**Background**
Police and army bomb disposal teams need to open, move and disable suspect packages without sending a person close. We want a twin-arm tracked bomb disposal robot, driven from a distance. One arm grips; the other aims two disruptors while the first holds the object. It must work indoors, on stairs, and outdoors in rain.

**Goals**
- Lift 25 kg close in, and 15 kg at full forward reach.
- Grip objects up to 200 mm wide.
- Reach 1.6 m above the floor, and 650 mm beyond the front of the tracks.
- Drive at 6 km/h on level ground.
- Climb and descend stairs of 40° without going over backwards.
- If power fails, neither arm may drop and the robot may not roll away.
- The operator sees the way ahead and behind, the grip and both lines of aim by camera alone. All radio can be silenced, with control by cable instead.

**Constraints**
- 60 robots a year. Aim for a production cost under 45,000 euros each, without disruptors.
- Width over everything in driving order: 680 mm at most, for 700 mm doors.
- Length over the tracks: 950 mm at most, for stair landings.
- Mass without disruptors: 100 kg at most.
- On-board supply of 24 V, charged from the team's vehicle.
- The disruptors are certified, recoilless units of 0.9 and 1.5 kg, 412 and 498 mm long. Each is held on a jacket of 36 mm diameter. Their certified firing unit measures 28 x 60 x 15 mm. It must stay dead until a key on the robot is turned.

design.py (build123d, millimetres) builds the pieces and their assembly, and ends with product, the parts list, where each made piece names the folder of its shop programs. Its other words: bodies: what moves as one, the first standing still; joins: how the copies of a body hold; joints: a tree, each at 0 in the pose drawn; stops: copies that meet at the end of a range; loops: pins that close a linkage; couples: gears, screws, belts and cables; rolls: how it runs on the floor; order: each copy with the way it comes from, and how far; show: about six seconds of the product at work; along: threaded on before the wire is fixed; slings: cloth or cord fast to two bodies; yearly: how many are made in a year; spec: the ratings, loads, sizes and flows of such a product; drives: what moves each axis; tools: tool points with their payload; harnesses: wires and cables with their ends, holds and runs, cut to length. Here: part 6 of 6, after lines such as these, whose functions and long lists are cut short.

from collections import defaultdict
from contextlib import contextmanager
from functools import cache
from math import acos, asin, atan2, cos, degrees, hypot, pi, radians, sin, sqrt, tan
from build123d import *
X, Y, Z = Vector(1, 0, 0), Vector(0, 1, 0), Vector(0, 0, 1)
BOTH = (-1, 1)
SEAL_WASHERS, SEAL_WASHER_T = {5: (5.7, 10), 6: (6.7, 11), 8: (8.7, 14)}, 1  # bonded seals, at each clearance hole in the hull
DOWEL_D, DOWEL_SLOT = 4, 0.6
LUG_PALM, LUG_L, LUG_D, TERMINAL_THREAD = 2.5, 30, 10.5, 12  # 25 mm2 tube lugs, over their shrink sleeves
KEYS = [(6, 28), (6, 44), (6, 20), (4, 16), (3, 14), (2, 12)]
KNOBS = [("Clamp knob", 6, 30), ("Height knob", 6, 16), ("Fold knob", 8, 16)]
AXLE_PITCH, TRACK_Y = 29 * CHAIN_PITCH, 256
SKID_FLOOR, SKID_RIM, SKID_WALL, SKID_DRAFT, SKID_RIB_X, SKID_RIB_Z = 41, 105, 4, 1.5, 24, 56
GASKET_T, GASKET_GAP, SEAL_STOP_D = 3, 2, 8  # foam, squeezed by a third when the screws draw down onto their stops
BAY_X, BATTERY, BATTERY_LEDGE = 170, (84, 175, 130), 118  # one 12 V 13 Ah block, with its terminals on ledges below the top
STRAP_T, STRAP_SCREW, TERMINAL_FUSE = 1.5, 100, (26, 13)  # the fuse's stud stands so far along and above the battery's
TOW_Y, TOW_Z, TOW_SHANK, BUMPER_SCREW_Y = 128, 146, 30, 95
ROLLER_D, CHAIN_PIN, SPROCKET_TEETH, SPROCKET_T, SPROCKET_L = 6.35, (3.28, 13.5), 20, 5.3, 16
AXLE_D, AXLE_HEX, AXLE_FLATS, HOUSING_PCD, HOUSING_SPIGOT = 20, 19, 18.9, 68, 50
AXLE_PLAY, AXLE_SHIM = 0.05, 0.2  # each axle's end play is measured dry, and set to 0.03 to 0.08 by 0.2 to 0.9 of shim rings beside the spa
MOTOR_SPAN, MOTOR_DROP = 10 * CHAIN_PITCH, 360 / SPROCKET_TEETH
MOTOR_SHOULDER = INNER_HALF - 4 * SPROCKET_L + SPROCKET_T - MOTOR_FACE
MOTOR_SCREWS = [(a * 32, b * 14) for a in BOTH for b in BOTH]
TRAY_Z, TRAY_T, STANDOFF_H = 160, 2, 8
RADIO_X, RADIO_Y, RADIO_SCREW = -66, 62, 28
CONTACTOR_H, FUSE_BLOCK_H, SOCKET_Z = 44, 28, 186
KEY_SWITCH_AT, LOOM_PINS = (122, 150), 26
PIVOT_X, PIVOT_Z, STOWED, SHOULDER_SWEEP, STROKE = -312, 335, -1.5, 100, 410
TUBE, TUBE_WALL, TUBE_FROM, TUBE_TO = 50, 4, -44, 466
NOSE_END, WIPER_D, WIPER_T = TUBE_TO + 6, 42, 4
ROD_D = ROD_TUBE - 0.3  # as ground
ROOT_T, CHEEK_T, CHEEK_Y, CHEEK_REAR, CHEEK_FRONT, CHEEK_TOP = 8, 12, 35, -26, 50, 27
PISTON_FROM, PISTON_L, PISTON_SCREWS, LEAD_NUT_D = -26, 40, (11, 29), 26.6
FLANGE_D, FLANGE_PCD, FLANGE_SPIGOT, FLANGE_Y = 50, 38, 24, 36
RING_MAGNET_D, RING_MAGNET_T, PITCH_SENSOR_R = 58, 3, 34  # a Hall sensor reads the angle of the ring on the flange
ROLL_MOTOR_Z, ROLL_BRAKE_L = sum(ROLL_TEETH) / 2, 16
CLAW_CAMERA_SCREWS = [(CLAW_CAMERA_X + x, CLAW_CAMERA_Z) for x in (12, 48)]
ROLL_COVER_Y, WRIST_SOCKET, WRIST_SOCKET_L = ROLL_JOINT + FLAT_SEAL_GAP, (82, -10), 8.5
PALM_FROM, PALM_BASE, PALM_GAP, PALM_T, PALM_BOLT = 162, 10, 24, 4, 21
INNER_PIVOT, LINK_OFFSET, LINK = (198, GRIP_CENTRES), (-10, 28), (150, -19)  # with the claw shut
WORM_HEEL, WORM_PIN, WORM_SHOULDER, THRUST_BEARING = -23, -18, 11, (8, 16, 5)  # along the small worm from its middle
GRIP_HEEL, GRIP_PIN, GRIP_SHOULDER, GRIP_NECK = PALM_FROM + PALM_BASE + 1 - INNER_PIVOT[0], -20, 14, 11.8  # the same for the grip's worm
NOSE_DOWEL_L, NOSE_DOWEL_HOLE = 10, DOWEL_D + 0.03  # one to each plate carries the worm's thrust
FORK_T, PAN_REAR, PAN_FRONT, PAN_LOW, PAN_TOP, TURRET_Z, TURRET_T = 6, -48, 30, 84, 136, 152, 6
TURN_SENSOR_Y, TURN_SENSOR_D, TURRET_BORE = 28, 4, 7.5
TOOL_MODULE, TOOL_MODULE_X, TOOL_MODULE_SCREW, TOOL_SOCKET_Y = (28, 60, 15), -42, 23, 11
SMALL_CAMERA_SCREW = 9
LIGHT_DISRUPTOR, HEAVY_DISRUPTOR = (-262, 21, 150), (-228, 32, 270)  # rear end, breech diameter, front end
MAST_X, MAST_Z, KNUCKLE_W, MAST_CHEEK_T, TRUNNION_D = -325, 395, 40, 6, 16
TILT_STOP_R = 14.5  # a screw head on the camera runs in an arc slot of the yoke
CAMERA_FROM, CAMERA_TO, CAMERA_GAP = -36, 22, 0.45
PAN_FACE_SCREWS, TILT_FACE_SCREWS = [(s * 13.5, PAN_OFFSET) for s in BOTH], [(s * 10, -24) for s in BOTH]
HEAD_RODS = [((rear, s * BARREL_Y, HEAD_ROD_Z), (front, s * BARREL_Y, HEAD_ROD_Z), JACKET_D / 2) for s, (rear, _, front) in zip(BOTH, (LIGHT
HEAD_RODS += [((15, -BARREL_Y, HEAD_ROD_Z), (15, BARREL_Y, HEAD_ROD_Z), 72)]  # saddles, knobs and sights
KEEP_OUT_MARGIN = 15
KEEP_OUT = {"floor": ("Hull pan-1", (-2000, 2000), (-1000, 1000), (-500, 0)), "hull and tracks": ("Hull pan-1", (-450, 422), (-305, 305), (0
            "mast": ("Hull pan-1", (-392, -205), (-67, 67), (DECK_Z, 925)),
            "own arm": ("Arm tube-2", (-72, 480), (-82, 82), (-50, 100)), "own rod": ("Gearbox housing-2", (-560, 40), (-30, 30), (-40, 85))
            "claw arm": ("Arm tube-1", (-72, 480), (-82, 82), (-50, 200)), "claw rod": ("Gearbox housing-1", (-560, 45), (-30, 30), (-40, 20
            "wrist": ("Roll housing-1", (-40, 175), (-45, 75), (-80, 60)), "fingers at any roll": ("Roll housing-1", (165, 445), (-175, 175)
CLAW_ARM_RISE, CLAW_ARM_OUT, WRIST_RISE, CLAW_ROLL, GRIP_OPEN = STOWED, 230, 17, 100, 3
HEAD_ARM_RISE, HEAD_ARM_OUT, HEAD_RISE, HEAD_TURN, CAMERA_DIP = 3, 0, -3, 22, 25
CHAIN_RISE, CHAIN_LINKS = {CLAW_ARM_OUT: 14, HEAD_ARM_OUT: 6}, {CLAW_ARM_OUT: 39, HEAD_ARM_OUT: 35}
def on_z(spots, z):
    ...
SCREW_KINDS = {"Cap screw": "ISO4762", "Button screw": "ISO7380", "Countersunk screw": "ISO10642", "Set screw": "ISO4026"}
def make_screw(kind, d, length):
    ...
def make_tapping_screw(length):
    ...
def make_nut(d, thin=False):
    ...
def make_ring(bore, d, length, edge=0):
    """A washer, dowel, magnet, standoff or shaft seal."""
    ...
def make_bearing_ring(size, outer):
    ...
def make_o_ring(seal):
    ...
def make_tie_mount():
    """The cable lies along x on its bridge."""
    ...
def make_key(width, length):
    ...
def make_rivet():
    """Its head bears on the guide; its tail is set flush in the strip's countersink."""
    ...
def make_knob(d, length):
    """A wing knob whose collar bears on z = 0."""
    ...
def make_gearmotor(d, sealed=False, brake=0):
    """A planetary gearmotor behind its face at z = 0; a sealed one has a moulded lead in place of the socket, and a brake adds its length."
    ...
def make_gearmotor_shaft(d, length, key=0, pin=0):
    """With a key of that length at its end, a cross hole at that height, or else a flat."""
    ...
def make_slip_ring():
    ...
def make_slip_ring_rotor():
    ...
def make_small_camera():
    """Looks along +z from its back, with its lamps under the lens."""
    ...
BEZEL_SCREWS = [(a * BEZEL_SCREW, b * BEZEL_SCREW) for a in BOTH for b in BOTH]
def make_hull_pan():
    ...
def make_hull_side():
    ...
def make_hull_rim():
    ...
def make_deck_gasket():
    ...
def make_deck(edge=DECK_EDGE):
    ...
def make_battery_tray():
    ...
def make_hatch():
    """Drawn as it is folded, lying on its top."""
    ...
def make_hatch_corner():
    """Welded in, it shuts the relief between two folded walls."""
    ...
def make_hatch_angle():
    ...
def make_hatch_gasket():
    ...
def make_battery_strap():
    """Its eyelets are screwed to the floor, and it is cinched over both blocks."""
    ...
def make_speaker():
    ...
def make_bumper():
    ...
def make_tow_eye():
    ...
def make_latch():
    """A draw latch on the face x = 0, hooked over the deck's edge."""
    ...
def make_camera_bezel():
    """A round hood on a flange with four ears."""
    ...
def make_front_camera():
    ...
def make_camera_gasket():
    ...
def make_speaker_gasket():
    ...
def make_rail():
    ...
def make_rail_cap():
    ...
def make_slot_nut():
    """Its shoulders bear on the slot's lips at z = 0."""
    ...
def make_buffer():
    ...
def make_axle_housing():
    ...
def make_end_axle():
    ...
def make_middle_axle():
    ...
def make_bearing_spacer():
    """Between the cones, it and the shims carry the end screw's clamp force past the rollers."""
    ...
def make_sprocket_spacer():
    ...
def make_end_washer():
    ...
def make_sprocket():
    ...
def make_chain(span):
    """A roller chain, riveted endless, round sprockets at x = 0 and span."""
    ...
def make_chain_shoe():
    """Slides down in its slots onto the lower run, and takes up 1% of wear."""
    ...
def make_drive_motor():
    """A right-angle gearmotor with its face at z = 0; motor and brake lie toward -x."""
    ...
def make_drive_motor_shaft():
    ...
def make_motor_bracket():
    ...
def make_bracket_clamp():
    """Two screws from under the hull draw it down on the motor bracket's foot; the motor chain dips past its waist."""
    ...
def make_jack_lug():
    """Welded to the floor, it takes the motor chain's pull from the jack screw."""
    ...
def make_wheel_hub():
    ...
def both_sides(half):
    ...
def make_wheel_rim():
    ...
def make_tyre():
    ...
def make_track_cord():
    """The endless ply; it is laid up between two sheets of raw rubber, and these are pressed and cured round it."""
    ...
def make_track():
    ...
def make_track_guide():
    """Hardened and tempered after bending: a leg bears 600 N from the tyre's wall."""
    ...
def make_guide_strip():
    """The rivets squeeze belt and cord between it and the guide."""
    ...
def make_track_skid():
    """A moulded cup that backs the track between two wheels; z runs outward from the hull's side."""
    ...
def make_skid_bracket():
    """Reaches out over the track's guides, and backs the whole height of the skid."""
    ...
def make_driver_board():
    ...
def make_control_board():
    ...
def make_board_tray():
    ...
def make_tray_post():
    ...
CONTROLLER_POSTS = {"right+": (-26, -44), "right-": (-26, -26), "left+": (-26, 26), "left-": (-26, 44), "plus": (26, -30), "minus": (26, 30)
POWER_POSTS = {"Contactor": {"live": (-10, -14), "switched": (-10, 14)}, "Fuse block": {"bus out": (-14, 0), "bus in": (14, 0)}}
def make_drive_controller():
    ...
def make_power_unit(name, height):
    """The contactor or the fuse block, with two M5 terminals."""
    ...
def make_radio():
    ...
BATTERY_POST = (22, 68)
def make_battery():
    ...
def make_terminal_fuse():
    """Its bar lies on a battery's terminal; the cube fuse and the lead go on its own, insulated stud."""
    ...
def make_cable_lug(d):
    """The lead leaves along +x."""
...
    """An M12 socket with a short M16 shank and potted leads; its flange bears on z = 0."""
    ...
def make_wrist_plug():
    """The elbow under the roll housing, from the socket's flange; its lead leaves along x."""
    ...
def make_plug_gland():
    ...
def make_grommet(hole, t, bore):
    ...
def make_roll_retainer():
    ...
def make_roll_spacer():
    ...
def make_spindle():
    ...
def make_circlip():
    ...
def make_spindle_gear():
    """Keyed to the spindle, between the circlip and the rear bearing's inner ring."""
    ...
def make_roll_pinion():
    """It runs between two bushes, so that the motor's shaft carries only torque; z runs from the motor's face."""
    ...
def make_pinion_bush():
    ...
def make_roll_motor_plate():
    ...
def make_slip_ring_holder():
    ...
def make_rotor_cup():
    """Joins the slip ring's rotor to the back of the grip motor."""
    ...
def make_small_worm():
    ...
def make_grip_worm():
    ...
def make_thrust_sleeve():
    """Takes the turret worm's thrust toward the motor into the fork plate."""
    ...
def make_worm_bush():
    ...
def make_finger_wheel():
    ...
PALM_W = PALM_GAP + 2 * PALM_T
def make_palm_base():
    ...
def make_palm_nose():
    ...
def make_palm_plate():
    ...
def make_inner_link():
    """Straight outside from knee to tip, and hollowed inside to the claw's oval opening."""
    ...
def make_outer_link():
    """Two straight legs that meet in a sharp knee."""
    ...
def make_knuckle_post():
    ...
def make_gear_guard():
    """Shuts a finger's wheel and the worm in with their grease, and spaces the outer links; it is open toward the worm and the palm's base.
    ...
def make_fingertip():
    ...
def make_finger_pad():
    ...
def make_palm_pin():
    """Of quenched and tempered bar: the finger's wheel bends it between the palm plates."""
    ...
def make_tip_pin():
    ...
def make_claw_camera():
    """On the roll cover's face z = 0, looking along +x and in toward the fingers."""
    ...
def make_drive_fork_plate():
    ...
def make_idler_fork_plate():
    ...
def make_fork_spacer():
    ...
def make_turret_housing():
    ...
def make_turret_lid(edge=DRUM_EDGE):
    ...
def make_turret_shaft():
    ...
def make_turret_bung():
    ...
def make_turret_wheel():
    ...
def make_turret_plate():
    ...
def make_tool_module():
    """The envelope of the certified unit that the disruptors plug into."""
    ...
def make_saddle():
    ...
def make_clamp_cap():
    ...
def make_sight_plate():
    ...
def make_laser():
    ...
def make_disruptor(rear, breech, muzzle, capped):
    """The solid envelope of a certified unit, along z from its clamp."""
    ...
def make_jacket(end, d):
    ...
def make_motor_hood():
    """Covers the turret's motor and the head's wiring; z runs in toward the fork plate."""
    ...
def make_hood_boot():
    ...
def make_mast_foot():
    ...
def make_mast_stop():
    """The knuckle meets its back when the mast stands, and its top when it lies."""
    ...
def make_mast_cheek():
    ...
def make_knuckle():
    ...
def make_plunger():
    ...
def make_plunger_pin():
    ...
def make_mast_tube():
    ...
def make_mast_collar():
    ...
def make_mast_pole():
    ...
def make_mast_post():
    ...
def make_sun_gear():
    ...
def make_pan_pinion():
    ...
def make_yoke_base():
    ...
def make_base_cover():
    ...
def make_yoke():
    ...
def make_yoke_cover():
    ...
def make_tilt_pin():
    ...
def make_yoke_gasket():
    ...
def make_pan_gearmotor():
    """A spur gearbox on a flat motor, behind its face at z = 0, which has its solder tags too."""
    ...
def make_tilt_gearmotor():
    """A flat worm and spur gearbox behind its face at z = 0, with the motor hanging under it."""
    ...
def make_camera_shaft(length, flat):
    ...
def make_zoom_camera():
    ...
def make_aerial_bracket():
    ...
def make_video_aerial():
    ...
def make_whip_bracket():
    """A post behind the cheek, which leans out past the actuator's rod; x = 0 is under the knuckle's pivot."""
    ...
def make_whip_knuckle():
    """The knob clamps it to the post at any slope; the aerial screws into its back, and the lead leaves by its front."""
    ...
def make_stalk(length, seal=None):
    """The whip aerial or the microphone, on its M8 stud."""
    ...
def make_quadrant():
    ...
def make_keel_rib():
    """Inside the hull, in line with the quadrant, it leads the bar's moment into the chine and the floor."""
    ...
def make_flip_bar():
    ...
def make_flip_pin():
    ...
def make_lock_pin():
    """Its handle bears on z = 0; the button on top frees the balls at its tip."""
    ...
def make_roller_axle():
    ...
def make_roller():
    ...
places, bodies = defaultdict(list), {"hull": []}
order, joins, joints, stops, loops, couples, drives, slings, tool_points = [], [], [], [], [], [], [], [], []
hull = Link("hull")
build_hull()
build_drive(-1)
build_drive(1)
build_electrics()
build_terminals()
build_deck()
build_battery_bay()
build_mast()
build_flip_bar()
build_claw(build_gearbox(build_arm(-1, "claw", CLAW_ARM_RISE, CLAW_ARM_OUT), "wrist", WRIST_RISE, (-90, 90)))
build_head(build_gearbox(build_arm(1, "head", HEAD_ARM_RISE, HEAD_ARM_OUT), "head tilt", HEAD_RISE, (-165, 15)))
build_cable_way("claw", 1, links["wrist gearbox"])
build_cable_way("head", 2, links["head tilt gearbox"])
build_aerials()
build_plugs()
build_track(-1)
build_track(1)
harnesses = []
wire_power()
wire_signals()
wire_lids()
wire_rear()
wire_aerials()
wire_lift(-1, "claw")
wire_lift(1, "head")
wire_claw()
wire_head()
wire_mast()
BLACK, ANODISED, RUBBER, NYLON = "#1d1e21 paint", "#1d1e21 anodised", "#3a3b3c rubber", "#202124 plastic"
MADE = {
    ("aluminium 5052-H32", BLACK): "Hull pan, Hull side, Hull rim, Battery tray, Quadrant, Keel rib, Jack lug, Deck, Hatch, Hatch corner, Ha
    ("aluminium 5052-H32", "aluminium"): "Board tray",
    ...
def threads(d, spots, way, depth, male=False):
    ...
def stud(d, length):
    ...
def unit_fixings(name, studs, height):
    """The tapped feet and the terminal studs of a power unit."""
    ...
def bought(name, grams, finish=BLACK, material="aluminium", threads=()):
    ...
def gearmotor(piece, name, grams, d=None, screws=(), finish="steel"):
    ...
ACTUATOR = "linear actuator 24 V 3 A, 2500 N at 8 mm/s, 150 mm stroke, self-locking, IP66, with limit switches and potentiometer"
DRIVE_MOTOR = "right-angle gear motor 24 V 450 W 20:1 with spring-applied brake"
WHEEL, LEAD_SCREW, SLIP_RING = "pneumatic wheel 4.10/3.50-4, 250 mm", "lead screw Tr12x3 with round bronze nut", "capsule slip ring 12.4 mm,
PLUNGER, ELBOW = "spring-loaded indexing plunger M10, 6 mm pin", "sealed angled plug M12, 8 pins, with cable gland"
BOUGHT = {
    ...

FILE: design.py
    "Drive motor": bought(DRIVE_MOTOR, 4100, threads=threads(6, on_z(MOTOR_SCREWS, 0), -Z, 14)),
    "Drive motor shaft": bought(DRIVE_MOTOR, 230, "steel", "steel", threads(8, [(0, 0, MOTOR_SHOULDER + SPROCKET_L - 0.5)], -Z, 18)),
    "Battery": bought("sealed high-rate lead-acid battery 12 V 13 Ah with handle and recessed terminals", 4900, "dark grey plastic", "ABS", threads(6, on_z(both_sides([BATTERY_POST]), BATTERY_LEDGE + 4), -Z, TERMINAL_THREAD)),
    "Battery strap": bought("webbing strap 25 mm with cam buckle and eyelets", 55, "black fabric", "polyester webbing") | {"flexible": True},
    "Terminal fuse": bought("battery terminal fuse 58 V 100 A with its holder", 45, NYLON, "PA6", threads(6, [(TERMINAL_FUSE[0], 0, TERMINAL_FUSE[1])], Z, TERMINAL_THREAD, True)),
    "Terminal cap": bought("insulating cap for an M6 terminal", 1, "black rubber", "rubber"),
    **{f"Cable lug M{d}": bought(f"copper tube lug 25 mm2 M{d} with shrink sleeve", 12, "tin", "copper") for d in (5, 6)},
    "Bypass diode": bought("Schottky power diode 60 V 60 A with two ring tabs", 35),
    "Drive controller": bought("dual motor controller 24 V 2 x 60 A, 120 A peak, with low-voltage cut-off", 420, threads=unit_fixings("Drive controller", CONTROLLER_POSTS.values(), 28)),
    "Contactor": bought("DC contactor module 150 A, coil 24 V, with two outputs on self-resetting 15 A fuses and one on 2 A", 210, NYLON, "PA6", unit_fixings("Contactor", POWER_POSTS["Contactor"].values(), CONTACTOR_H)),
    "Fuse block": bought("fuse block 32 V with a 150 A busbar and a self-resetting 5 A fuse", 70, NYLON, "PA6", unit_fixings("Fuse block", POWER_POSTS["Fuse block"].values(), FUSE_BLOCK_H)),
    "Data radio": bought("data radio 900 MHz 12 V 2 W", 70, "aluminium", threads=threads(3, [(0, s * RADIO_SCREW, 0) for s in BOTH], Z, 8)),
    "Video transmitter": bought("video transmitter 2.4 GHz 12 V 4 W", 70, "aluminium", threads=threads(3, [(0, s * RADIO_SCREW, 0) for s in BOTH], Z, 8)),
    "Front camera": bought("drive camera 12 V 2 W with infrared lamps", 90, threads=threads(4, on_z(BEZEL_SCREWS, 0), -Z, 10)),
    "Rear camera": bought("rear drive camera 12 V 2 W with infrared lamps", 60, threads=threads(3, [(0, -12, 19 + s * SMALL_CAMERA_SCREW) for s in BOTH], Y, 8)),
    "Sight camera": bought("aiming camera 12 V 2 W with lamps", 60, threads=threads(3, [(s * SMALL_CAMERA_SCREW, 0, 0) for s in BOTH], Z, 8)),
    "Claw camera": bought("claw camera 12 V 3 W with lamps", 170, threads=threads(4, [(x, 0, 0) for x, _ in CLAW_CAMERA_SCREWS], Z, 9)),
    "Zoom camera": bought("sealed 30x zoom camera 12 V 5 W with lamps", 420, threads=threads(4, [(0, CAMERA_FROM, -TILT_STOP_R)], Y, 8)),
    "Laser": bought("green aiming laser 12 V 5 mW", 18),
    "Speaker": bought("sealed speaker 8 ohm 1 W", 15, NYLON, "ABS"),
    "Microphone": bought("stalk microphone", 20, threads=stud(8, 9)),
    "Whip aerial": bought("whip aerial 900 MHz", 45, NYLON, "ABS", stud(8, 9)),
    "Video aerial": bought("aerial 2.4 GHz", 85, "white plastic", "ASA", stud(8, 9)),
    "Loom socket": bought(f"sealed bulkhead socket, {LOOM_PINS} pins, M20", 28, threads=stud(20, 13) + threads(20, [(0, 0, 3)], Z, 10, True)),
    "Loom plug": bought(f"sealed angled plug, {LOOM_PINS} pins, M20 coupling", 40, threads=threads(20, [(0, 0, 3)], Z, 10.5)),
    "Small plug": bought("sealed angled plug M12", 16, NYLON, "PA6", threads(12, [(0, 0, 3)], Z, 10.5)),
    "Reed switch": bought("potted reed limit switch with leads, IP67", 3, NYLON, "ABS"),
    "Pitch sensor": bought("potted off-axis Hall angle sensor 5 V with leads", 3, NYLON, "ABS"),

    "Turret sensor": bought("cylindrical off-axis Hall angle sensor 5 V with solder pins", 0.4, NYLON, "ABS"),
    "Ring magnet": bought("diametral ring magnet 50 x 58 x 3", 8, "dark grey plastic", "bonded ferrite"),
    "Tool module": bought("certified disruptor firing module 24 V 6 W, two isolated outputs, envelope", 60, threads=threads(4, [(0, s * TOOL_MODULE_SCREW, 0) for s in BOTH], Z, 8)),
    "Key switch": bought("sealed key switch 24 V 2 A", 30, "stainless steel", "stainless steel", stud(16, 20)),
    "Plunger": bought(PLUNGER, 14, "blackened steel", "steel", stud(10, MAST_CHEEK_T - 0.2)), "Plunger pin": bought(PLUNGER, 9, "blackened steel", "steel"),
    "Circlip": bought("circlip DIN 471 26x1.2", 2, "blackened steel", "spring steel") | {"flexible": True},
    "Breather": bought("membrane breather M16", 4, NYLON, "PA6", stud(16, 10)),
    "Lock pin": bought("ball lock pin 8 x 20", 26, "stainless steel", "stainless steel"),
    "Seal stop": bought("spacer ring 5.2 x 8 x 2", 0.5, "stainless steel", "stainless steel"),
    "Head grommet": bought("grommet for a 9 mm hole", 1, "black rubber", "rubber"),
    "Cap grommet": bought("grommet for a 10 mm hole and a 4 mm lead", 1, "black rubber", "rubber"),
    "Wrist socket": bought("sealed bulkhead socket M12, 8 pins, short M16 thread, potted leads", 16, "nickel", "brass", stud(16, WRIST_SOCKET_L) + threads(12, [(0, 0, 3)], Z, 10, True)),
    "Wrist plug": bought(ELBOW, 30, NYLON, "PA6", threads(12, [(0, 0, 4)], Z, 10)), "Plug gland": bought(ELBOW, 12, "nickel", "brass"),
    "Hood boot": bought("flanged cable boot for a 10 mm hole", 5, "black rubber", "rubber"), "Turret bung": bought("cable bung for a 7.5 mm bore", 0.4, "black rubber", "rubber"),
    "Chain foot": bought("end bracket with cable clamp for an energy chain", 5, NYLON, "PA6"),
    "Tie mount": bought("adhesive cable tie mount", 0.6, NYLON, "PA6"),
    "Dust cap": bought("dust cap M12", 3, NYLON, "PA6", threads(12, [(0, 0, 3)], Z, 10.5)),
    **{word + " energy chain": bought(f"energy chain 16 x 26, R18, {CHAIN_LINKS[out]} links", 4 * CHAIN_LINKS[out], NYLON, "PA6") | {"flexible": True}
       for word, out in (("Claw", CLAW_ARM_OUT), ("Head", HEAD_ARM_OUT))},
    "Small socket": bought("sealed bulkhead socket M12, M16 thread", 18, "nickel", "brass", stud(16, 13) + threads(12, [(0, 0, 3)], Z, 10, True)),
    "Aerial socket": bought("SMA bulkhead coupler", 5, "brass", "brass", stud(6, 13)),
    **{f"Panel nut M{d}": bought(f"panel nut M{d}", d / 4, "nickel", "brass", threads(d, [(0, 0, 0)], Z, 4)) for d in (6, 16, 20)},
    "Power switch": bought("lit latching power switch 24 V 5 A, three terminals", 22, "stainless steel", "stainless steel", stud(16, 20)),
    "Stop button": bought("emergency stop button 24 V 3 A, normally closed", 22, "#8c1a14 plastic", "PA6", stud(16, 20)),
    "Tow eye": bought(f"eye bolt M8x{TOW_SHANK}, eye as DIN 580", 59, "stainless steel", "stainless steel", stud(8, TOW_SHANK)),
    "Latch": bought("stainless draw latch", 60, "stainless steel", "stainless steel"),
    "Slot nut": bought("slot nut 8, M6", 13, "zinc steel", "steel", threads(6, [(0, 0, 2)], -Z, 8)),
    "Buffer": bought("rubber buffer 36 x 12", 14, RUBBER, "rubber"),
    "Loom grommet": bought("grommet for a 14 mm hole", 1, "black rubber", "rubber"),
    "Actuator case": bought(ACTUATOR, 710, "#3c444b paint"), "Actuator band": bought(ACTUATOR, 5, "stainless steel", "stainless steel"), "Actuator tube": bought(ACTUATOR, 160, "aluminium"),
    "Actuator rod": bought(ACTUATOR, 220, "stainless steel", "stainless steel"),
    "Lead screw": bought(LEAD_SCREW, 350, "steel", "steel", threads(8, [(0, 0, SCREW_GEAR_FROM - SCREW_GEAR_L + 1)], -Z, 5.5, True)),
    "Lead nut": bought(LEAD_SCREW, 135, "bronze", "bronze", [t for s in BOTH for t in threads(5, [(x, s * LEAD_NUT_D / 2, 0) for x in PISTON_SCREWS], -s * Y, 7.2)]),
    **gearmotor("Telescope gearmotor", "sealed planetary gear motor 32 mm 24 V 60 W 28:1, IP67, with Hall pulse counter and moulded lead", 320, 32),
    **gearmotor("Worm gearmotor", "planetary gear motor 32 mm 24 V 60 W 111:1", 330, 32),
    **gearmotor("Roll gearmotor", "planetary gear motor 26 mm 24 V 25 W 186:1 with spring-applied brake 0.1 N m", 225, 26),
    **gearmotor("Grip gearmotor", "planetary gear motor 22 mm 24 V 22 W 190:1", 140, 22),
    **gearmotor("Turret gearmotor", "planetary gear motor 22 mm 24 V 22 W 157:1", 140, 22),
    **gearmotor("Pan gearmotor", "sealed spur gear motor 35 mm 24 V 3 W 200:1, steel gears, 0.6 N m", 120, screws=PAN_FACE_SCREWS, finish=BLACK),
    **gearmotor("Tilt gearmotor", "worm gear motor 46 x 30 mm, 370 size, 24 V 3 W 1000:1, steel gears, 1.2 N m", 160),
    "Slip ring": bought(SLIP_RING, 7, NYLON, "ABS"), "Slip ring rotor": bought(SLIP_RING, 2, NYLON, "ABS"),
    "Light disruptor": bought("certified light recoilless disruptor, envelope", 650, "stainless steel", "stainless steel"),
    "Light disruptor jacket": bought("certified light recoilless disruptor, envelope", 250, "#1f2824 paint"),
    "Heavy disruptor": bought("certified heavy recoilless disruptor, envelope", 1100, "stainless steel", "stainless steel"),
    "Heavy disruptor jacket": bought("certified heavy recoilless disruptor, envelope", 400, "#1f2824 paint"),
    **{piece: bought(f"wing knob M{d}x{length}", 25, NYLON, "PA6", stud(d, length)) for piece, d, length in KNOBS},
    **{f"Key {w}x{length}": bought(f"parallel key DIN 6885 A {w}x{w}x{length}", round(w * w * length * 0.0075, 1), "steel", "steel") for w, length in KEYS},
    **{f"Bearing {size} {ring}": {"bought": "BEARING " + size} for size in ("6002", "6004", "6803") for ring in ("inner", "outer")},
    **{f"Bearing {size} {ring}": bought(name, round(share * grams), "steel", "steel") for ring, share in (("inner", 0.35), ("outer", 0.65)) for size, name, grams in
       (("3806", "double-row angular contact ball bearing 3806-2RS, static rating 5.8 kN", 40), ("708", "angular contact ball bearing 708", 12),
        ("7002", "angular contact ball bearing 7002", 30), ("32004", "tapered roller bearing 32004", 98))},
    "Thrust bearing": bought("thrust ball bearing F8-16M", 4, "steel", "steel"),
    "Thrust washer": bought("hardened thrust washer AS 0619", 2, "steel", "steel"),
    "Washer M5": bought("thick washer DIN 7349 M5", 2.4, "stainless steel", "stainless steel"),
    "Washer M6": bought("washer ISO 7093 M6", 3, "stainless steel", "stainless steel"),
    "Foot dowel": {"bought": "ISO2338 8x18"}, "Flange dowel": {"bought": "ISO2338 6x12"}, "Drive pin": {"bought": "ISO2338 2.5x14"}, "Grip pin": {"bought": "ISO2338 2.5x12"},
    **{f"Lock nut M{d}": {"bought": f"ISO7040 M{d}"} for d in (5, 6, 8)}, **{f"Thin nut M{d}": {"bought": f"ISO4035 M{d}"} for d in (6, 8)},
    "Rivet": {**bought("round-head rivet DIN 660 4x16", 1.6, "zinc steel", "steel"), "set": True}, "Dowel": {"bought": "ISO2338 4x22"}, "Magnet": {"bought": "MAGNET 6x3"},
    "Palm base dowel": {"bought": f"ISO2338 {DOWEL_D}x{PALM_W}"}, "Palm nose dowel": {"bought": f"ISO2338 {DOWEL_D}x{NOSE_DOWEL_L}"},
    "Standoff": {"bought": f"STANDOFF M3x{STANDOFF_H}"},
    **{piece: {"bought": f"{code} {piece.split()[-1]}", "finish": "stainless steel"}
       for kind, code in {**SCREW_KINDS, "Tapping screw": "TAPPING"}.items() for piece in places if piece.startswith(kind)},
    "Countersunk screw M8x20": bought("countersunk screw ISO 10642 M8x20 with a thread lock patch", 8, "stainless steel", "stainless steel", threads(8, [(0, 0, -5)], -Z, 15, True)),
}

if __name__ == "__main__":
    assembly = Compound(children=[
        *[place * make_hull_pan() for place in places["Hull pan"]],  # Hull pan
        *[place * make_battery_tray() for place in places["Battery tray"]],  # Battery tray
        *[place * make_keel_rib() for place in places["Keel rib"]],  # Keel rib
        *[place * make_jack_lug() for place in places["Jack lug"]],  # Jack lug
        *[place * make_hull_side() for place in places["Hull side"]],  # Hull side
        *[place * make_hull_rim() for place in places["Hull rim"]],  # Hull rim
        *[place * make_quadrant() for place in places["Quadrant"]],  # Quadrant
        *[place * make_axle_housing() for place in places["Axle housing"]],  # Axle housing
        *[place * make_o_ring("Housing seal") for place in places["Housing seal"]],  # Housing seal
        *[place * make_bearing_ring("32004", True) for place in places["Bearing 32004 outer"]],  # Bearing 32004 outer
        *[place * make_bearing_ring("32004", False) for place in places["Bearing 32004 inner"]],  # Bearing 32004 inner
        *[place * make_bearing_spacer() for place in places["Bearing spacer"]],  # Bearing spacer
        *[place * make_ring(AXLE_D + 0.1, 28, AXLE_SHIM) for place in places["Bearing shim"]],  # Bearing shim
        *[place * make_ring(25, 42, 7) for place in places["Shaft seal"]],  # Shaft seal
        *[place * make_end_axle() for place in places["End axle"]],  # End axle
        *[place * make_key(6, 28) for place in places["Key 6x28"]],  # Key 6x28
        *[place * make_screw("Cap screw", 6, 16) for place in places["Cap screw M6x16"]],  # Cap screw M6x16
        *[place * make_sprocket_spacer() for place in places["Sprocket spacer"]],  # Sprocket spacer
        *[place * make_sprocket() for place in places["Sprocket"]],  # Sprocket
        *[place * make_end_washer() for place in places["End washer"]],  # End washer
        *[place * make_screw("Countersunk screw", 8, 20) for place in places["Countersunk screw M8x20"]],  # Countersunk screw M8x20
        *[place * make_middle_axle() for place in places["Middle axle"]],  # Middle axle
        *[place * make_key(6, 44) for place in places["Key 6x44"]],  # Key 6x44
        *[place * make_chain_shoe() for place in places["Chain shoe"]],  # Chain shoe
        *[place * make_ring(5.3, 15, 2) for place in places["Washer M5"]],  # Washer M5
        *[place * make_screw("Cap screw", 5, 45) for place in places["Cap screw M5x45"]],  # Cap screw M5x45
        *[place * make_motor_bracket() for place in places["Motor bracket"]],  # Motor bracket
        *[place * make_drive_motor() for place in places["Drive motor"]],  # Drive motor
        *[place * make_drive_motor_shaft() for place in places["Drive motor shaft"]],  # Drive motor shaft
        *[place * make_screw("Button screw", 6, 16) for place in places["Button screw M6x16"]],  # Button screw M6x16
        *[place * make_bracket_clamp() for place in places["Bracket clamp"]],  # Bracket clamp
        *[place * make_ring(*SEAL_WASHERS[5], SEAL_WASHER_T) for place in places["Sealing washer M5"]],  # Sealing washer M5
        *[place * make_ring(*SEAL_WASHERS[6], SEAL_WASHER_T) for place in places["Sealing washer M6"]],  # Sealing washer M6
        *[place * make_ring(*SEAL_WASHERS[8], SEAL_WASHER_T) for place in places["Sealing washer M8"]],  # Sealing washer M8
        *[place * make_nut(6, True) for place in places["Thin nut M6"]],  # Thin nut M6
        *[place * make_screw("Button screw", 6, 35) for place in places["Button screw M6x35"]],  # Button screw M6x35
        *[place * make_chain(AXLE_PITCH) for place in places["Axle chain"]],  # Axle chain
        *[place * make_chain(MOTOR_SPAN) for place in places["Motor chain"]],  # Motor chain
        *[place * make_tie_mount() for place in places["Tie mount"]],  # Tie mount
        *[place * make_drive_controller() for place in places["Drive controller"]],  # Drive controller
        *[place * make_screw("Button screw", 5, 12) for place in places["Button screw M5x12"]],  # Button screw M5x12
        *[place * make_power_unit("Contactor", CONTACTOR_H) for place in places["Contactor"]],  # Contactor
        *[place * make_power_unit("Fuse block", FUSE_BLOCK_H) for place in places["Fuse block"]],  # Fuse block
        *[place * make_front_camera() for place in places["Front camera"]],  # Front camera
        *[place * make_camera_gasket() for place in places["Camera gasket"]],  # Camera gasket
        *[place * make_camera_bezel() for place in places["Camera bezel"]],  # Camera bezel
        *[place * make_screw("Button screw", 4, 12) for place in places["Button screw M4x12"]],  # Button screw M4x12
        *[place * make_bumper() for place in places["Bumper"]],  # Bumper
        *[place * make_nut(6) for place in places["Lock nut M6"]],  # Lock nut M6
        *[place * make_tow_eye() for place in places["Tow eye"]],  # Tow eye
        *[place * make_nut(8) for place in places["Lock nut M8"]],  # Lock nut M8
        *[place * make_socket(20, 20) for place in places["Loom socket"]],  # Loom socket
        *[place * make_panel_nut(20) for place in places["Panel nut M20"]],  # Panel nut M20
        *[place * make_socket(16, 12) for place in places["Small socket"]],  # Small socket
        *[place * make_panel_nut(16) for place in places["Panel nut M16"]],  # Panel nut M16
        *[place * make_socket(6, 6.3) for place in places["Aerial socket"]],  # Aerial socket
        *[place * make_panel_nut(6) for place in places["Panel nut M6"]],  # Panel nut M6
        *[place * make_breather() for place in places["Breather"]],  # Breather
        *[place * make_key_switch() for place in places["Key switch"]],  # Key switch
        *[place * make_tray_post() for place in places["Tray post"]],  # Tray post
        *[place * make_board_tray() for place in places["Board tray"]],  # Board tray
        *[place * make_ring(3, 4.2, STANDOFF_H) for place in places["Standoff"]],  # Standoff
        *[place * make_driver_board() for place in places["Driver board"]],  # Driver board
        *[place * make_control_board() for place in places["Control board"]],  # Control board
        *[place * make_radio() for place in places["Data radio"]],  # Data radio
        *[place * make_screw("Button screw", 3, 8) for place in places["Button screw M3x8"]],  # Button screw M3x8
        *[place * make_radio() for place in places["Video transmitter"]],  # Video transmitter
        *[place * make_battery() for place in places["Battery"]],  # Battery
        *[place * make_battery_strap() for place in places["Battery strap"]],  # Battery strap
        *[place * make_screw("Button screw", 5, 16) for place in places["Button screw M5x16"]],  # Button screw M5x16
        *[place * make_nut(5) for place in places["Lock nut M5"]],  # Lock nut M5
        *[place * make_terminal_fuse() for place in places["Terminal fuse"]],  # Terminal fuse
        *[place * make_bypass_diode() for place in places["Bypass diode"]],  # Bypass diode
        *[place * make_cable_lug(5) for place in places["Cable lug M5"]],  # Cable lug M5
        *[place * make_cable_lug(6) for place in places["Cable lug M6"]],  # Cable lug M6
        *[place * make_terminal_cap() for place in places["Terminal cap"]],  # Terminal cap
        *[place * make_deck_gasket() for place in places["Deck gasket"]],  # Deck gasket
        *[place * make_ring(5.2, SEAL_STOP_D, GASKET_GAP) for place in places["Seal stop"]],  # Seal stop
        *[place * make_deck() for place in places["Deck"]],  # Deck
        *[place * make_rail() for place in places["Rail"]],  # Rail
        *[place * make_slot_nut() for place in places["Slot nut"]],  # Slot nut
        *[place * make_rail_cap() for place in places["Rail cap"]],  # Rail cap
        *[place * make_screw("Button screw", 8, 16) for place in places["Button screw M8x16"]],  # Button screw M8x16
        *[place * make_buffer() for place in places["Buffer"]],  # Buffer
        *[place * make_foot_block() for place in places["Foot block"]],  # Foot block
        *[place * make_screw("Button screw", 6, 20) for place in places["Button screw M6x20"]],  # Button screw M6x20
        *[place * make_ring(0, 8, 18, 0.6) for place in places["Foot dowel"]],  # Foot dowel
        *[place * make_actuator_pin() for place in places["Actuator pin"]],  # Actuator pin
        *[place * make_screw("Set screw", 6, 6) for place in places["Set screw M6x6"]],  # Set screw M6x6
        *[place * make_mast_foot() for place in places["Mast foot"]],  # Mast foot
        *[place * make_power_switch() for place in places["Power switch"]],  # Power switch
        *[place * make_stop_button() for place in places["Stop button"]],  # Stop button
        *[place * make_latch() for place in places["Latch"]],  # Latch
        *[place * make_screw("Button screw", 4, 10) for place in places["Button screw M4x10"]],  # Button screw M4x10
        *[place * make_hatch_gasket() for place in places["Hatch gasket"]],  # Hatch gasket
        *[place * make_hatch() for place in places["Hatch"]],  # Hatch
        *[place * make_hatch_corner() for place in places["Hatch corner"]],  # Hatch corner
        *[place * make_hatch_angle() for place in places["Hatch angle"]],  # Hatch angle
        *[place * make_speaker_gasket() for place in places["Speaker gasket"]],  # Speaker gasket
        *[place * make_speaker() for place in places["Speaker"]],  # Speaker
        *[place * make_tapping_screw(8) for place in places["Tapping screw 2.9x8"]],  # Tapping screw 2.9x8
        *[place * make_stalk(62, "Microphone seal") for place in places["Microphone"]],  # Microphone
        *[place * make_o_ring("Microphone seal") for place in places["Microphone seal"]],  # Microphone seal
        *[place * make_nut(8, True) for place in places["Thin nut M8"]],  # Thin nut M8
        *[place * make_screw("Button screw", 5, 10) for place in places["Button screw M5x10"]],  # Button screw M5x10
        *[place * make_mast_stop() for place in places["Mast stop"]],  # Mast stop
        *[place * make_knuckle() for place in places["Knuckle"]],  # Knuckle
        *[place * make_mast_cheek() for place in places["Mast cheek"]],  # Mast cheek
        *[place * make_small_camera() for place in places["Rear camera"]],  # Rear camera
        *[place * make_screw("Button screw", 3, 12) for place in places["Button screw M3x12"]],  # Button screw M3x12
        *[place * make_plunger() for place in places["Plunger"]],  # Plunger
        *[place * make_plunger_pin() for place in places["Plunger pin"]],  # Plunger pin
        *[place * make_knob(8, 16) for place in places["Fold knob"]],  # Fold knob
        *[place * make_mast_tube() for place in places["Mast tube"]],  # Mast tube
        *[place * make_mast_collar() for place in places["Mast collar"]],  # Mast collar
        *[place * make_mast_pole() for place in places["Mast pole"]],  # Mast pole
        *[place * make_screw("Cap screw", 4, 10) for place in places["Cap screw M4x10"]],  # Cap screw M4x10
        *[place * make_knob(6, 16) for place in places["Height knob"]],  # Height knob
        *[place * make_mast_post() for place in places["Mast post"]],  # Mast post
        *[place * make_screw("Button screw", 4, 8) for place in places["Button screw M4x8"]],  # Button screw M4x8
        *[place * make_yoke_base() for place in places["Yoke base"]],  # Yoke base
        *[place * make_bearing_ring("6803", True) for place in places["Bearing 6803 outer"]],  # Bearing 6803 outer
        *[place * make_bearing_ring("6803", False) for place in places["Bearing 6803 inner"]],  # Bearing 6803 inner
        *[place * make_pan_gearmotor() for place in places["Pan gearmotor"]],  # Pan gearmotor
        *[place * make_camera_shaft(11, False) for place in places["Pan gearmotor shaft"]],  # Pan gearmotor shaft
        *[place * make_screw("Cap screw", 3, 6) for place in places["Cap screw M3x6"]],  # Cap screw M3x6
        *[place * make_pan_pinion() for place in places["Pan pinion"]],  # Pan pinion
        *[place * make_base_cover() for place in places["Base cover"]],  # Base cover
        *[place * make_sun_gear() for place in places["Sun gear"]],  # Sun gear
        *[place * make_slip_ring() for place in places["Slip ring"]],  # Slip ring
        *[place * make_slip_ring_rotor() for place in places["Slip ring rotor"]],  # Slip ring rotor
        *[place * make_yoke() for place in places["Yoke"]],  # Yoke
        *[place * make_screw("Cap screw", 3, 20) for place in places["Cap screw M3x20"]],  # Cap screw M3x20
        *[place * make_zoom_camera() for place in places["Zoom camera"]],  # Zoom camera
        *[place * make_screw("Cap screw", 4, 6) for place in places["Cap screw M4x6"]],  # Cap screw M4x6
        *[place * make_tilt_pin() for place in places["Tilt pin"]],  # Tilt pin
        *[place * make_tilt_gearmotor() for place in places["Tilt gearmotor"]],  # Tilt gearmotor
        *[place * make_camera_shaft(14.5, True) for place in places["Tilt gearmotor shaft"]],  # Tilt gearmotor shaft
        *[place * make_yoke_gasket() for place in places["Yoke gasket"]],  # Yoke gasket
        *[place * make_yoke_cover() for place in places["Yoke cover"]],  # Yoke cover
        *[place * make_roller_axle() for place in places["Roller axle"]],  # Roller axle
        *[place * make_flip_bar() for place in places["Flip bar"]],  # Flip bar
        *[place * make_roller() for place in places["Roller"]],  # Roller
        *[place * make_ring(6.4, 18, 1.6) for place in places["Washer M6"]],  # Washer M6
        *[place * make_screw("Button screw", 6, 12) for place in places["Button screw M6x12"]],  # Button screw M6x12
        *[place * make_flip_pin() for place in places["Flip pin"]],  # Flip pin
        *[place * make_screw("Cap screw", 8, 30) for place in places["Cap screw M8x30"]],  # Cap screw M8x30
        *[place * make_lock_pin() for place in places["Lock pin"]],  # Lock pin
        *[place * make_cheek_spacer() for place in places["Cheek spacer"]],  # Cheek spacer
        *[place * make_cheek() for place in places["Cheek"]],  # Cheek
        *[place * make_screw("Cap screw", 8, 110) for place in places["Cap screw M8x110"]],  # Cap screw M8x110
        *[place * make_arm_tube() for place in places["Arm tube"]],  # Arm tube
        *[place * make_tail_block() for place in places["Tail block"]],  # Tail block
        *[place * make_shim(PISTON_FROM - TUBE_FROM) for place in places["Tail shim"]],  # Tail shim
        *[place * make_bearing_ring("708", True) for place in places["Bearing 708 outer"]],  # Bearing 708 outer
        *[place * make_bearing_ring("708", False) for place in places["Bearing 708 inner"]],  # Bearing 708 inner
        *[place * make_gearmotor(32, sealed=True) for place in places["Telescope gearmotor"]],  # Telescope gearmotor
        *[place * make_gearmotor_shaft(8, 20, 12) for place in places["Telescope gearmotor shaft"]],  # Telescope gearmotor shaft
        *[place * make_screw("Button screw", 3, 10) for place in places["Button screw M3x10"]],  # Button screw M3x10
        *[place * make_lead_screw() for place in places["Lead screw"]],  # Lead screw
        *[place * make_key(2, 12) for place in places["Key 2x12"]],  # Key 2x12
        *[place * make_screw_gear() for place in places["Screw gear"]],  # Screw gear
        *[place * make_tail_cover() for place in places["Tail cover"]],  # Tail cover
        *[place * make_arm_rod() for place in places["Arm rod"]],  # Arm rod
        *[place * make_lead_nut() for place in places["Lead nut"]],  # Lead nut
        *[place * make_piston() for place in places["Piston"]],  # Piston
        *[place * make_ring(0, 6, 3) for place in places["Magnet"]],  # Magnet
        *[place * make_slide_pad() for place in places["Slide pad"]],  # Slide pad
        *[place * make_nose_bush() for place in places["Nose bush"]],  # Nose bush
        *[place * make_shim(PISTON_L) for place in places["Nose shim"]],  # Nose shim
        *[place * make_ring(ROD_D, WIPER_D, WIPER_T) for place in places["Rod wiper"]],  # Rod wiper
        *[place * make_lever_block() for place in places["Lever block"]],  # Lever block
        *[place * make_keeper() for place in places["Keeper"]],  # Keeper
        *[place * make_right_root_plate() for place in places["Right root plate"]],  # Right root plate
        *[place * make_shoulder_bush() for place in places["Shoulder bush"]],  # Shoulder bush
        *[place * make_screw("Countersunk screw", 6, 20) for place in places["Countersunk screw M6x20"]],  # Countersunk screw M6x20
        *[place * make_screw("Button screw", 8, 20) for place in places["Button screw M8x20"]],  # Button screw M8x20
        *[place * make_left_root_plate() for place in places["Left root plate"]],  # Left root plate
        *[place * make_grommet(14, ROOT_T, 6.3) for place in places["Loom grommet"]],  # Loom grommet
        *[place * make_shoulder_pin() for place in places["Shoulder pin"]],  # Shoulder pin
        *[place * make_actuator_case() for place in places["Actuator case"]],  # Actuator case
        *[place * make_actuator_tube() for place in places["Actuator tube"]],  # Actuator tube
        *[place * make_actuator_rod() for place in places["Actuator rod"]],  # Actuator rod
        *[place * make_actuator_band() for place in places["Actuator band"]],  # Actuator band
        *[place * make_gearbox_housing() for place in places["Gearbox housing"]],  # Gearbox housing
        *[place * make_gearmotor(32) for place in places["Worm gearmotor"]],  # Worm gearmotor
        *[place * make_gearmotor_shaft(8, 26, 15) for place in places["Worm gearmotor shaft"]],  # Worm gearmotor shaft
        *[place * make_screw("Cap screw", 3, 10) for place in places["Cap screw M3x10"]],  # Cap screw M3x10
        *[place * make_bearing_ring("7002", True) for place in places["Bearing 7002 outer"]],  # Bearing 7002 outer
        *[place * make_bearing_ring("7002", False) for place in places["Bearing 7002 inner"]],  # Bearing 7002 inner
        *[place * make_big_worm() for place in places["Big worm"]],  # Big worm
        *[place * make_thrust_plug() for place in places["Thrust plug"]],  # Thrust plug
        *[place * make_bearing_ring("6004", True) for place in places["Bearing 6004 outer"]],  # Bearing 6004 outer
        *[place * make_bearing_ring("6004", False) for place in places["Bearing 6004 inner"]],  # Bearing 6004 inner
        *[place * make_big_worm_wheel() for place in places["Big worm wheel"]],  # Big worm wheel
        *[place * make_gearbox_cover() for place in places["Gearbox cover"]],  # Gearbox cover
        *[place * make_o_ring("Gearbox seal") for place in places["Gearbox seal"]],  # Gearbox seal
        *[place * make_output_shaft() for place in places["Output shaft"]],  # Output shaft
        *[place * make_ring(FLANGE_D + 0.1, RING_MAGNET_D, RING_MAGNET_T) for place in places["Ring magnet"]],  # Ring magnet
        *[place * make_ring(0, 6, 12, 0.5) for place in places["Flange dowel"]],  # Flange dowel
        *[place * make_key(6, 20) for place in places["Key 6x20"]],  # Key 6x20
        *[place * make_reed_switch() for place in places["Pitch sensor"]],  # Pitch sensor
        *[place * make_motor_cap() for place in places["Motor cap"]],  # Motor cap
        *[place * make_o_ring("Cap seal") for place in places["Cap seal"]],  # Cap seal
        *[place * make_grommet(10.2, 3, 4.2) for place in places["Cap grommet"]],  # Cap grommet
        *[place * make_screw("Cap screw", 6, 55) for place in places["Cap screw M6x55"]],  # Cap screw M6x55
        *[place * make_roll_housing() for place in places["Roll housing"]],  # Roll housing
        *[place * make_wrist_socket() for place in places["Wrist socket"]],  # Wrist socket
        *[place * make_wrist_plug() for place in places["Wrist plug"]],  # Wrist plug
        *[place * make_plug_gland() for place in places["Plug gland"]],  # Plug gland
        *[place * make_roll_gasket() for place in places["Roll gasket"]],  # Roll gasket
        *[place * make_screw("Cap screw", 5, 12) for place in places["Cap screw M5x12"]],  # Cap screw M5x12
        *[place * make_pinion_bush() for place in places["Pinion bush"]],  # Pinion bush
        *[place * make_bearing_ring("3806", True) for place in places["Bearing 3806 outer"]],  # Bearing 3806 outer
        *[place * make_bearing_ring("3806", False) for place in places["Bearing 3806 inner"]],  # Bearing 3806 inner
        *[place * make_roll_spacer() for place in places["Roll spacer"]],  # Roll spacer
        *[place * make_roll_retainer() for place in places["Roll retainer"]],  # Roll retainer
        *[place * make_screw("Countersunk screw", 3, 10) for place in places["Countersunk screw M3x10"]],  # Countersunk screw M3x10
        *[place * make_spindle_gear() for place in places["Spindle gear"]],  # Spindle gear
        *[place * make_spindle() for place in places["Spindle"]],  # Spindle
        *[place * make_key(3, 14) for place in places["Key 3x14"]],  # Key 3x14
        *[place * make_circlip() for place in places["Circlip"]],  # Circlip
        *[place * make_roll_motor_plate() for place in places["Roll motor plate"]],  # Roll motor plate
        *[place * make_gearmotor(26, brake=ROLL_BRAKE_L) for place in places["Roll gearmotor"]],  # Roll gearmotor
        *[place * make_gearmotor_shaft(6, 20) for place in places["Roll gearmotor shaft"]],  # Roll gearmotor shaft
        *[place * make_roll_pinion() for place in places["Roll pinion"]],  # Roll pinion
        *[place * make_palm_base() for place in places["Palm base"]],  # Palm base
        *[place * make_gearmotor(22) for place in places["Grip gearmotor"]],  # Grip gearmotor
        *[place * make_gearmotor_shaft(6, 20, pin=INNER_PIVOT[0] + GRIP_PIN - PALM_FROM) for place in places["Grip gearmotor shaft"]],  # Grip gearmotor shaft
        *[place * make_screw("Countersunk screw", 3, 16) for place in places["Countersunk screw M3x16"]],  # Countersunk screw M3x16
        *[place * make_ring(6.1, 19, 1) for place in places["Thrust washer"]],  # Thrust washer
        *[place * make_small_worm() for place in places["Small worm"]],  # Small worm
        *[place * make_ring(0, 2.5, 14, 0.25) for place in places["Drive pin"]],  # Drive pin
        *[place * make_grip_worm() for place in places["Grip worm"]],  # Grip worm
        *[place * make_ring(0, 2.5, 12, 0.25) for place in places["Grip pin"]],  # Grip pin
        *[place * make_screw("Countersunk screw", 5, 18) for place in places["Countersunk screw M5x18"]],  # Countersunk screw M5x18
        *[place * make_ring(*THRUST_BEARING) for place in places["Thrust bearing"]],  # Thrust bearing
        *[place * make_palm_nose() for place in places["Palm nose"]],  # Palm nose
        *[place * make_worm_bush() for place in places["Worm bush"]],  # Worm bush
        *[place * make_palm_plate() for place in places["Palm plate"]],  # Palm plate
        *[place * make_finger_wheel() for place in places["Finger wheel"]],  # Finger wheel
        *[place * make_gear_guard() for place in places["Gear guard"]],  # Gear guard
        *[place * make_inner_link() for place in places["Inner link"]],  # Inner link
        *[place * make_ring(0, DOWEL_D, 22, 0.4) for place in places["Dowel"]],  # Dowel
        *[place * make_ring(0, DOWEL_D, PALM_W, 0.4) for place in places["Palm base dowel"]],  # Palm base dowel
        *[place * make_ring(0, DOWEL_D, NOSE_DOWEL_L, 0.4) for place in places["Palm nose dowel"]],  # Palm nose dowel

        *[place * make_outer_link() for place in places["Outer link"]],  # Outer link
        *[place * make_knuckle_post() for place in places["Knuckle post"]],  # Knuckle post
        *[place * make_fingertip() for place in places["Fingertip"]],  # Fingertip
        *[place * make_finger_pad() for place in places["Finger pad"]],  # Finger pad
        *[place * make_palm_pin() for place in places["Palm pin"]],  # Palm pin
        *[place * make_tip_pin() for place in places["Tip pin"]],  # Tip pin
        *[place * make_slip_ring_holder() for place in places["Slip ring holder"]],  # Slip ring holder
        *[place * make_rotor_cup() for place in places["Rotor cup"]],  # Rotor cup
        *[place * make_roll_cover() for place in places["Roll cover"]],  # Roll cover
        *[place * make_claw_camera() for place in places["Claw camera"]],  # Claw camera
        *[place * make_turret_housing() for place in places["Turret housing"]],  # Turret housing
        *[place * make_bearing_ring("6002", True) for place in places["Bearing 6002 outer"]],  # Bearing 6002 outer
        *[place * make_bearing_ring("6002", False) for place in places["Bearing 6002 inner"]],  # Bearing 6002 inner
        *[place * make_drive_fork_plate() for place in places["Drive fork plate"]],  # Drive fork plate
        *[place * make_grommet(9, FORK_T, 7) for place in places["Head grommet"]],  # Head grommet
        *[place * make_gearmotor(22) for place in places["Turret gearmotor"]],  # Turret gearmotor
        *[place * make_gearmotor_shaft(6, 28, pin=FLANGE_Y + FORK_T + WORM_PIN) for place in places["Turret gearmotor shaft"]],  # Turret gearmotor shaft
        *[place * make_screw("Countersunk screw", 3, 12) for place in places["Countersunk screw M3x12"]],  # Countersunk screw M3x12
        *[place * make_thrust_sleeve() for place in places["Thrust sleeve"]],  # Thrust sleeve
        *[place * make_turret_lid() for place in places["Turret lid"]],  # Turret lid
        *[place * make_ring(0, TURN_SENSOR_D, 10) for place in places["Turret sensor"]],  # Turret sensor
        *[place * make_o_ring("Turret seal") for place in places["Turret seal"]],  # Turret seal
        *[place * make_turret_shaft() for place in places["Turret shaft"]],  # Turret shaft
        *[place * make_turret_bung() for place in places["Turret bung"]],  # Turret bung
        *[place * make_key(4, 16) for place in places["Key 4x16"]],  # Key 4x16
        *[place * make_turret_wheel() for place in places["Turret wheel"]],  # Turret wheel
        *[place * make_screw("Set screw", 4, 4) for place in places["Set screw M4x4"]],  # Set screw M4x4
        *[place * make_screw("Button screw", 4, 16) for place in places["Button screw M4x16"]],  # Button screw M4x16
        *[place * make_fork_spacer() for place in places["Fork spacer"]],  # Fork spacer
        *[place * make_idler_fork_plate() for place in places["Idler fork plate"]],  # Idler fork plate
        *[place * make_screw("Button screw", 8, 35) for place in places["Button screw M8x35"]],  # Button screw M8x35
        *[place * make_turret_plate() for place in places["Turret plate"]],  # Turret plate
        *[place * make_tool_module() for place in places["Tool module"]],  # Tool module
        *[place * make_screw("Countersunk screw", 5, 12) for place in places["Countersunk screw M5x12"]],  # Countersunk screw M5x12
        *[place * make_saddle() for place in places["Saddle"]],  # Saddle
        *[place * make_screw("Cap screw", 5, 16) for place in places["Cap screw M5x16"]],  # Cap screw M5x16
        *[place * make_sight_plate() for place in places["Sight plate"]],  # Sight plate
        *[place * make_small_camera() for place in places["Sight camera"]],  # Sight camera
        *[place * make_screw("Countersunk screw", 3, 14) for place in places["Countersunk screw M3x14"]],  # Countersunk screw M3x14
        *[place * make_laser() for place in places["Laser"]],  # Laser
        *[place * make_disruptor(*LIGHT_DISRUPTOR, False) for place in places["Light disruptor"]],  # Light disruptor
        *[place * make_jacket(LIGHT_DISRUPTOR[2] - 2, 25) for place in places["Light disruptor jacket"]],  # Light disruptor jacket
        *[place * make_clamp_cap() for place in places["Clamp cap"]],  # Clamp cap
        *[place * make_screw("Cap screw", 6, 30) for place in places["Cap screw M6x30"]],  # Cap screw M6x30
        *[place * make_knob(6, 30) for place in places["Clamp knob"]],  # Clamp knob
        *[place * make_disruptor(*HEAVY_DISRUPTOR, True) for place in places["Heavy disruptor"]],  # Heavy disruptor
        *[place * make_jacket(HEAVY_DISRUPTOR[2] - 36, 32) for place in places["Heavy disruptor jacket"]],  # Heavy disruptor jacket
        *[place * make_motor_hood() for place in places["Motor hood"]],  # Motor hood
        *[place * make_hood_boot() for place in places["Hood boot"]],  # Hood boot
        *[place * make_reed_switch() for place in places["Reed switch"]],  # Reed switch
        *[place * make_chain_foot() for place in places["Chain foot"]],  # Chain foot
        *[place * make_cable_chain(CLAW_ARM_OUT) for place in places["Claw energy chain"]],  # Claw energy chain
        *[place * make_cable_chain(HEAD_ARM_OUT) for place in places["Head energy chain"]],  # Head energy chain
        *[place * make_aerial_bracket() for place in places["Aerial bracket"]],  # Aerial bracket
        *[place * make_video_aerial() for place in places["Video aerial"]],  # Video aerial
        *[place * make_whip_bracket() for place in places["Whip bracket"]],  # Whip bracket
        *[place * make_whip_knuckle() for place in places["Whip knuckle"]],  # Whip knuckle
        *[place * make_stalk(180) for place in places["Whip aerial"]],  # Whip aerial
        *[place * make_plug(20) for place in places["Loom plug"]],  # Loom plug
        *[place * make_plug(12) for place in places["Small plug"]],  # Small plug
        *[place * make_dust_cap() for place in places["Dust cap"]],  # Dust cap
        *[place * make_skid_bracket() for place in places["Skid bracket"]],  # Skid bracket
        *[place * make_screw("Cap screw", 6, 18) for place in places["Cap screw M6x18"]],  # Cap screw M6x18
        *[place * make_track_skid() for place in places["Track skid"]],  # Track skid
        *[place * make_ring(6.2, 8, SKID_WALL) for place in places["Skid sleeve"]],  # Skid sleeve
        *[place * make_wheel_hub() for place in places["Wheel hub"]],  # Wheel hub
        *[place * make_wheel_rim() for place in places["Wheel rim"]],  # Wheel rim
        *[place * make_tyre() for place in places["Tyre"]],  # Tyre
        *[place * make_track_cord() for place in places["Track cord"]],  # Track cord
        *[place * make_track() for place in places["Track"]],  # Track
        *[place * make_track_guide() for place in places["Track guide"]],  # Track guide
        *[place * make_guide_strip() for place in places["Guide strip"]],  # Guide strip
        *[place * make_rivet() for place in places["Rivet"]],  # Rivet
    ])

product = {
    "name": "Twin-arm tracked bomb disposal robot",
    "yearly": 60,
    "pieces": {**{piece: {"folder": piece.lower().replace(" ", "_"), "material": material, "finish": finish}
                  for (material, finish), names in MADE.items() for piece in names.split(", ")}, **BOUGHT},
    "bodies": bodies,
    "joins": joins,
    "joints": joints,
    "stops": stops,
    "loops": loops,
    "couples": couples,
    "slings": slings,
    "drives": drives,
    "tools": tool_points,
    "keep_out": {"on": "head rotation", "rods": HEAD_RODS, "margin": KEEP_OUT_MARGIN, "boxes": KEEP_OUT},
    "harnesses": harnesses,
    "order": order,
    "rolls": {"along": [1, 0, 0], "wheels": [["right track", "Tyre-2"], ["left track", "Tyre-5"]], "driven_by": "right track"},
    "show": [
        {"move": {"right track": 360, "left track": 360, "camera pan": 60, "grip": 45}, "seconds": 1.5},
        {"move": {"claw shoulder": 25, "claw telescope": 170, "wrist": -70, "claw roll": 90, "camera pan": 0, "camera tilt": 20}, "seconds": 1.5},
        {"move": {"grip": 0}, "seconds": 0.7},
        {"move": {"claw shoulder": 85, "claw telescope": -100, "wrist": -20}, "seconds": 1.2},
        {"move": {"head telescope": STROKE, "head shoulder": 35, "head tilt": -60, "head rotation": -50}, "seconds": 1.3},
        {"move": {"head shoulder": 0, "head telescope": 200, "head tilt": -50, "head rotation": -HEAD_TURN}, "seconds": 1.2},
    ],
    "spec": {"size": [None, 607, None], "grams": 89000, "volts": 24},
}
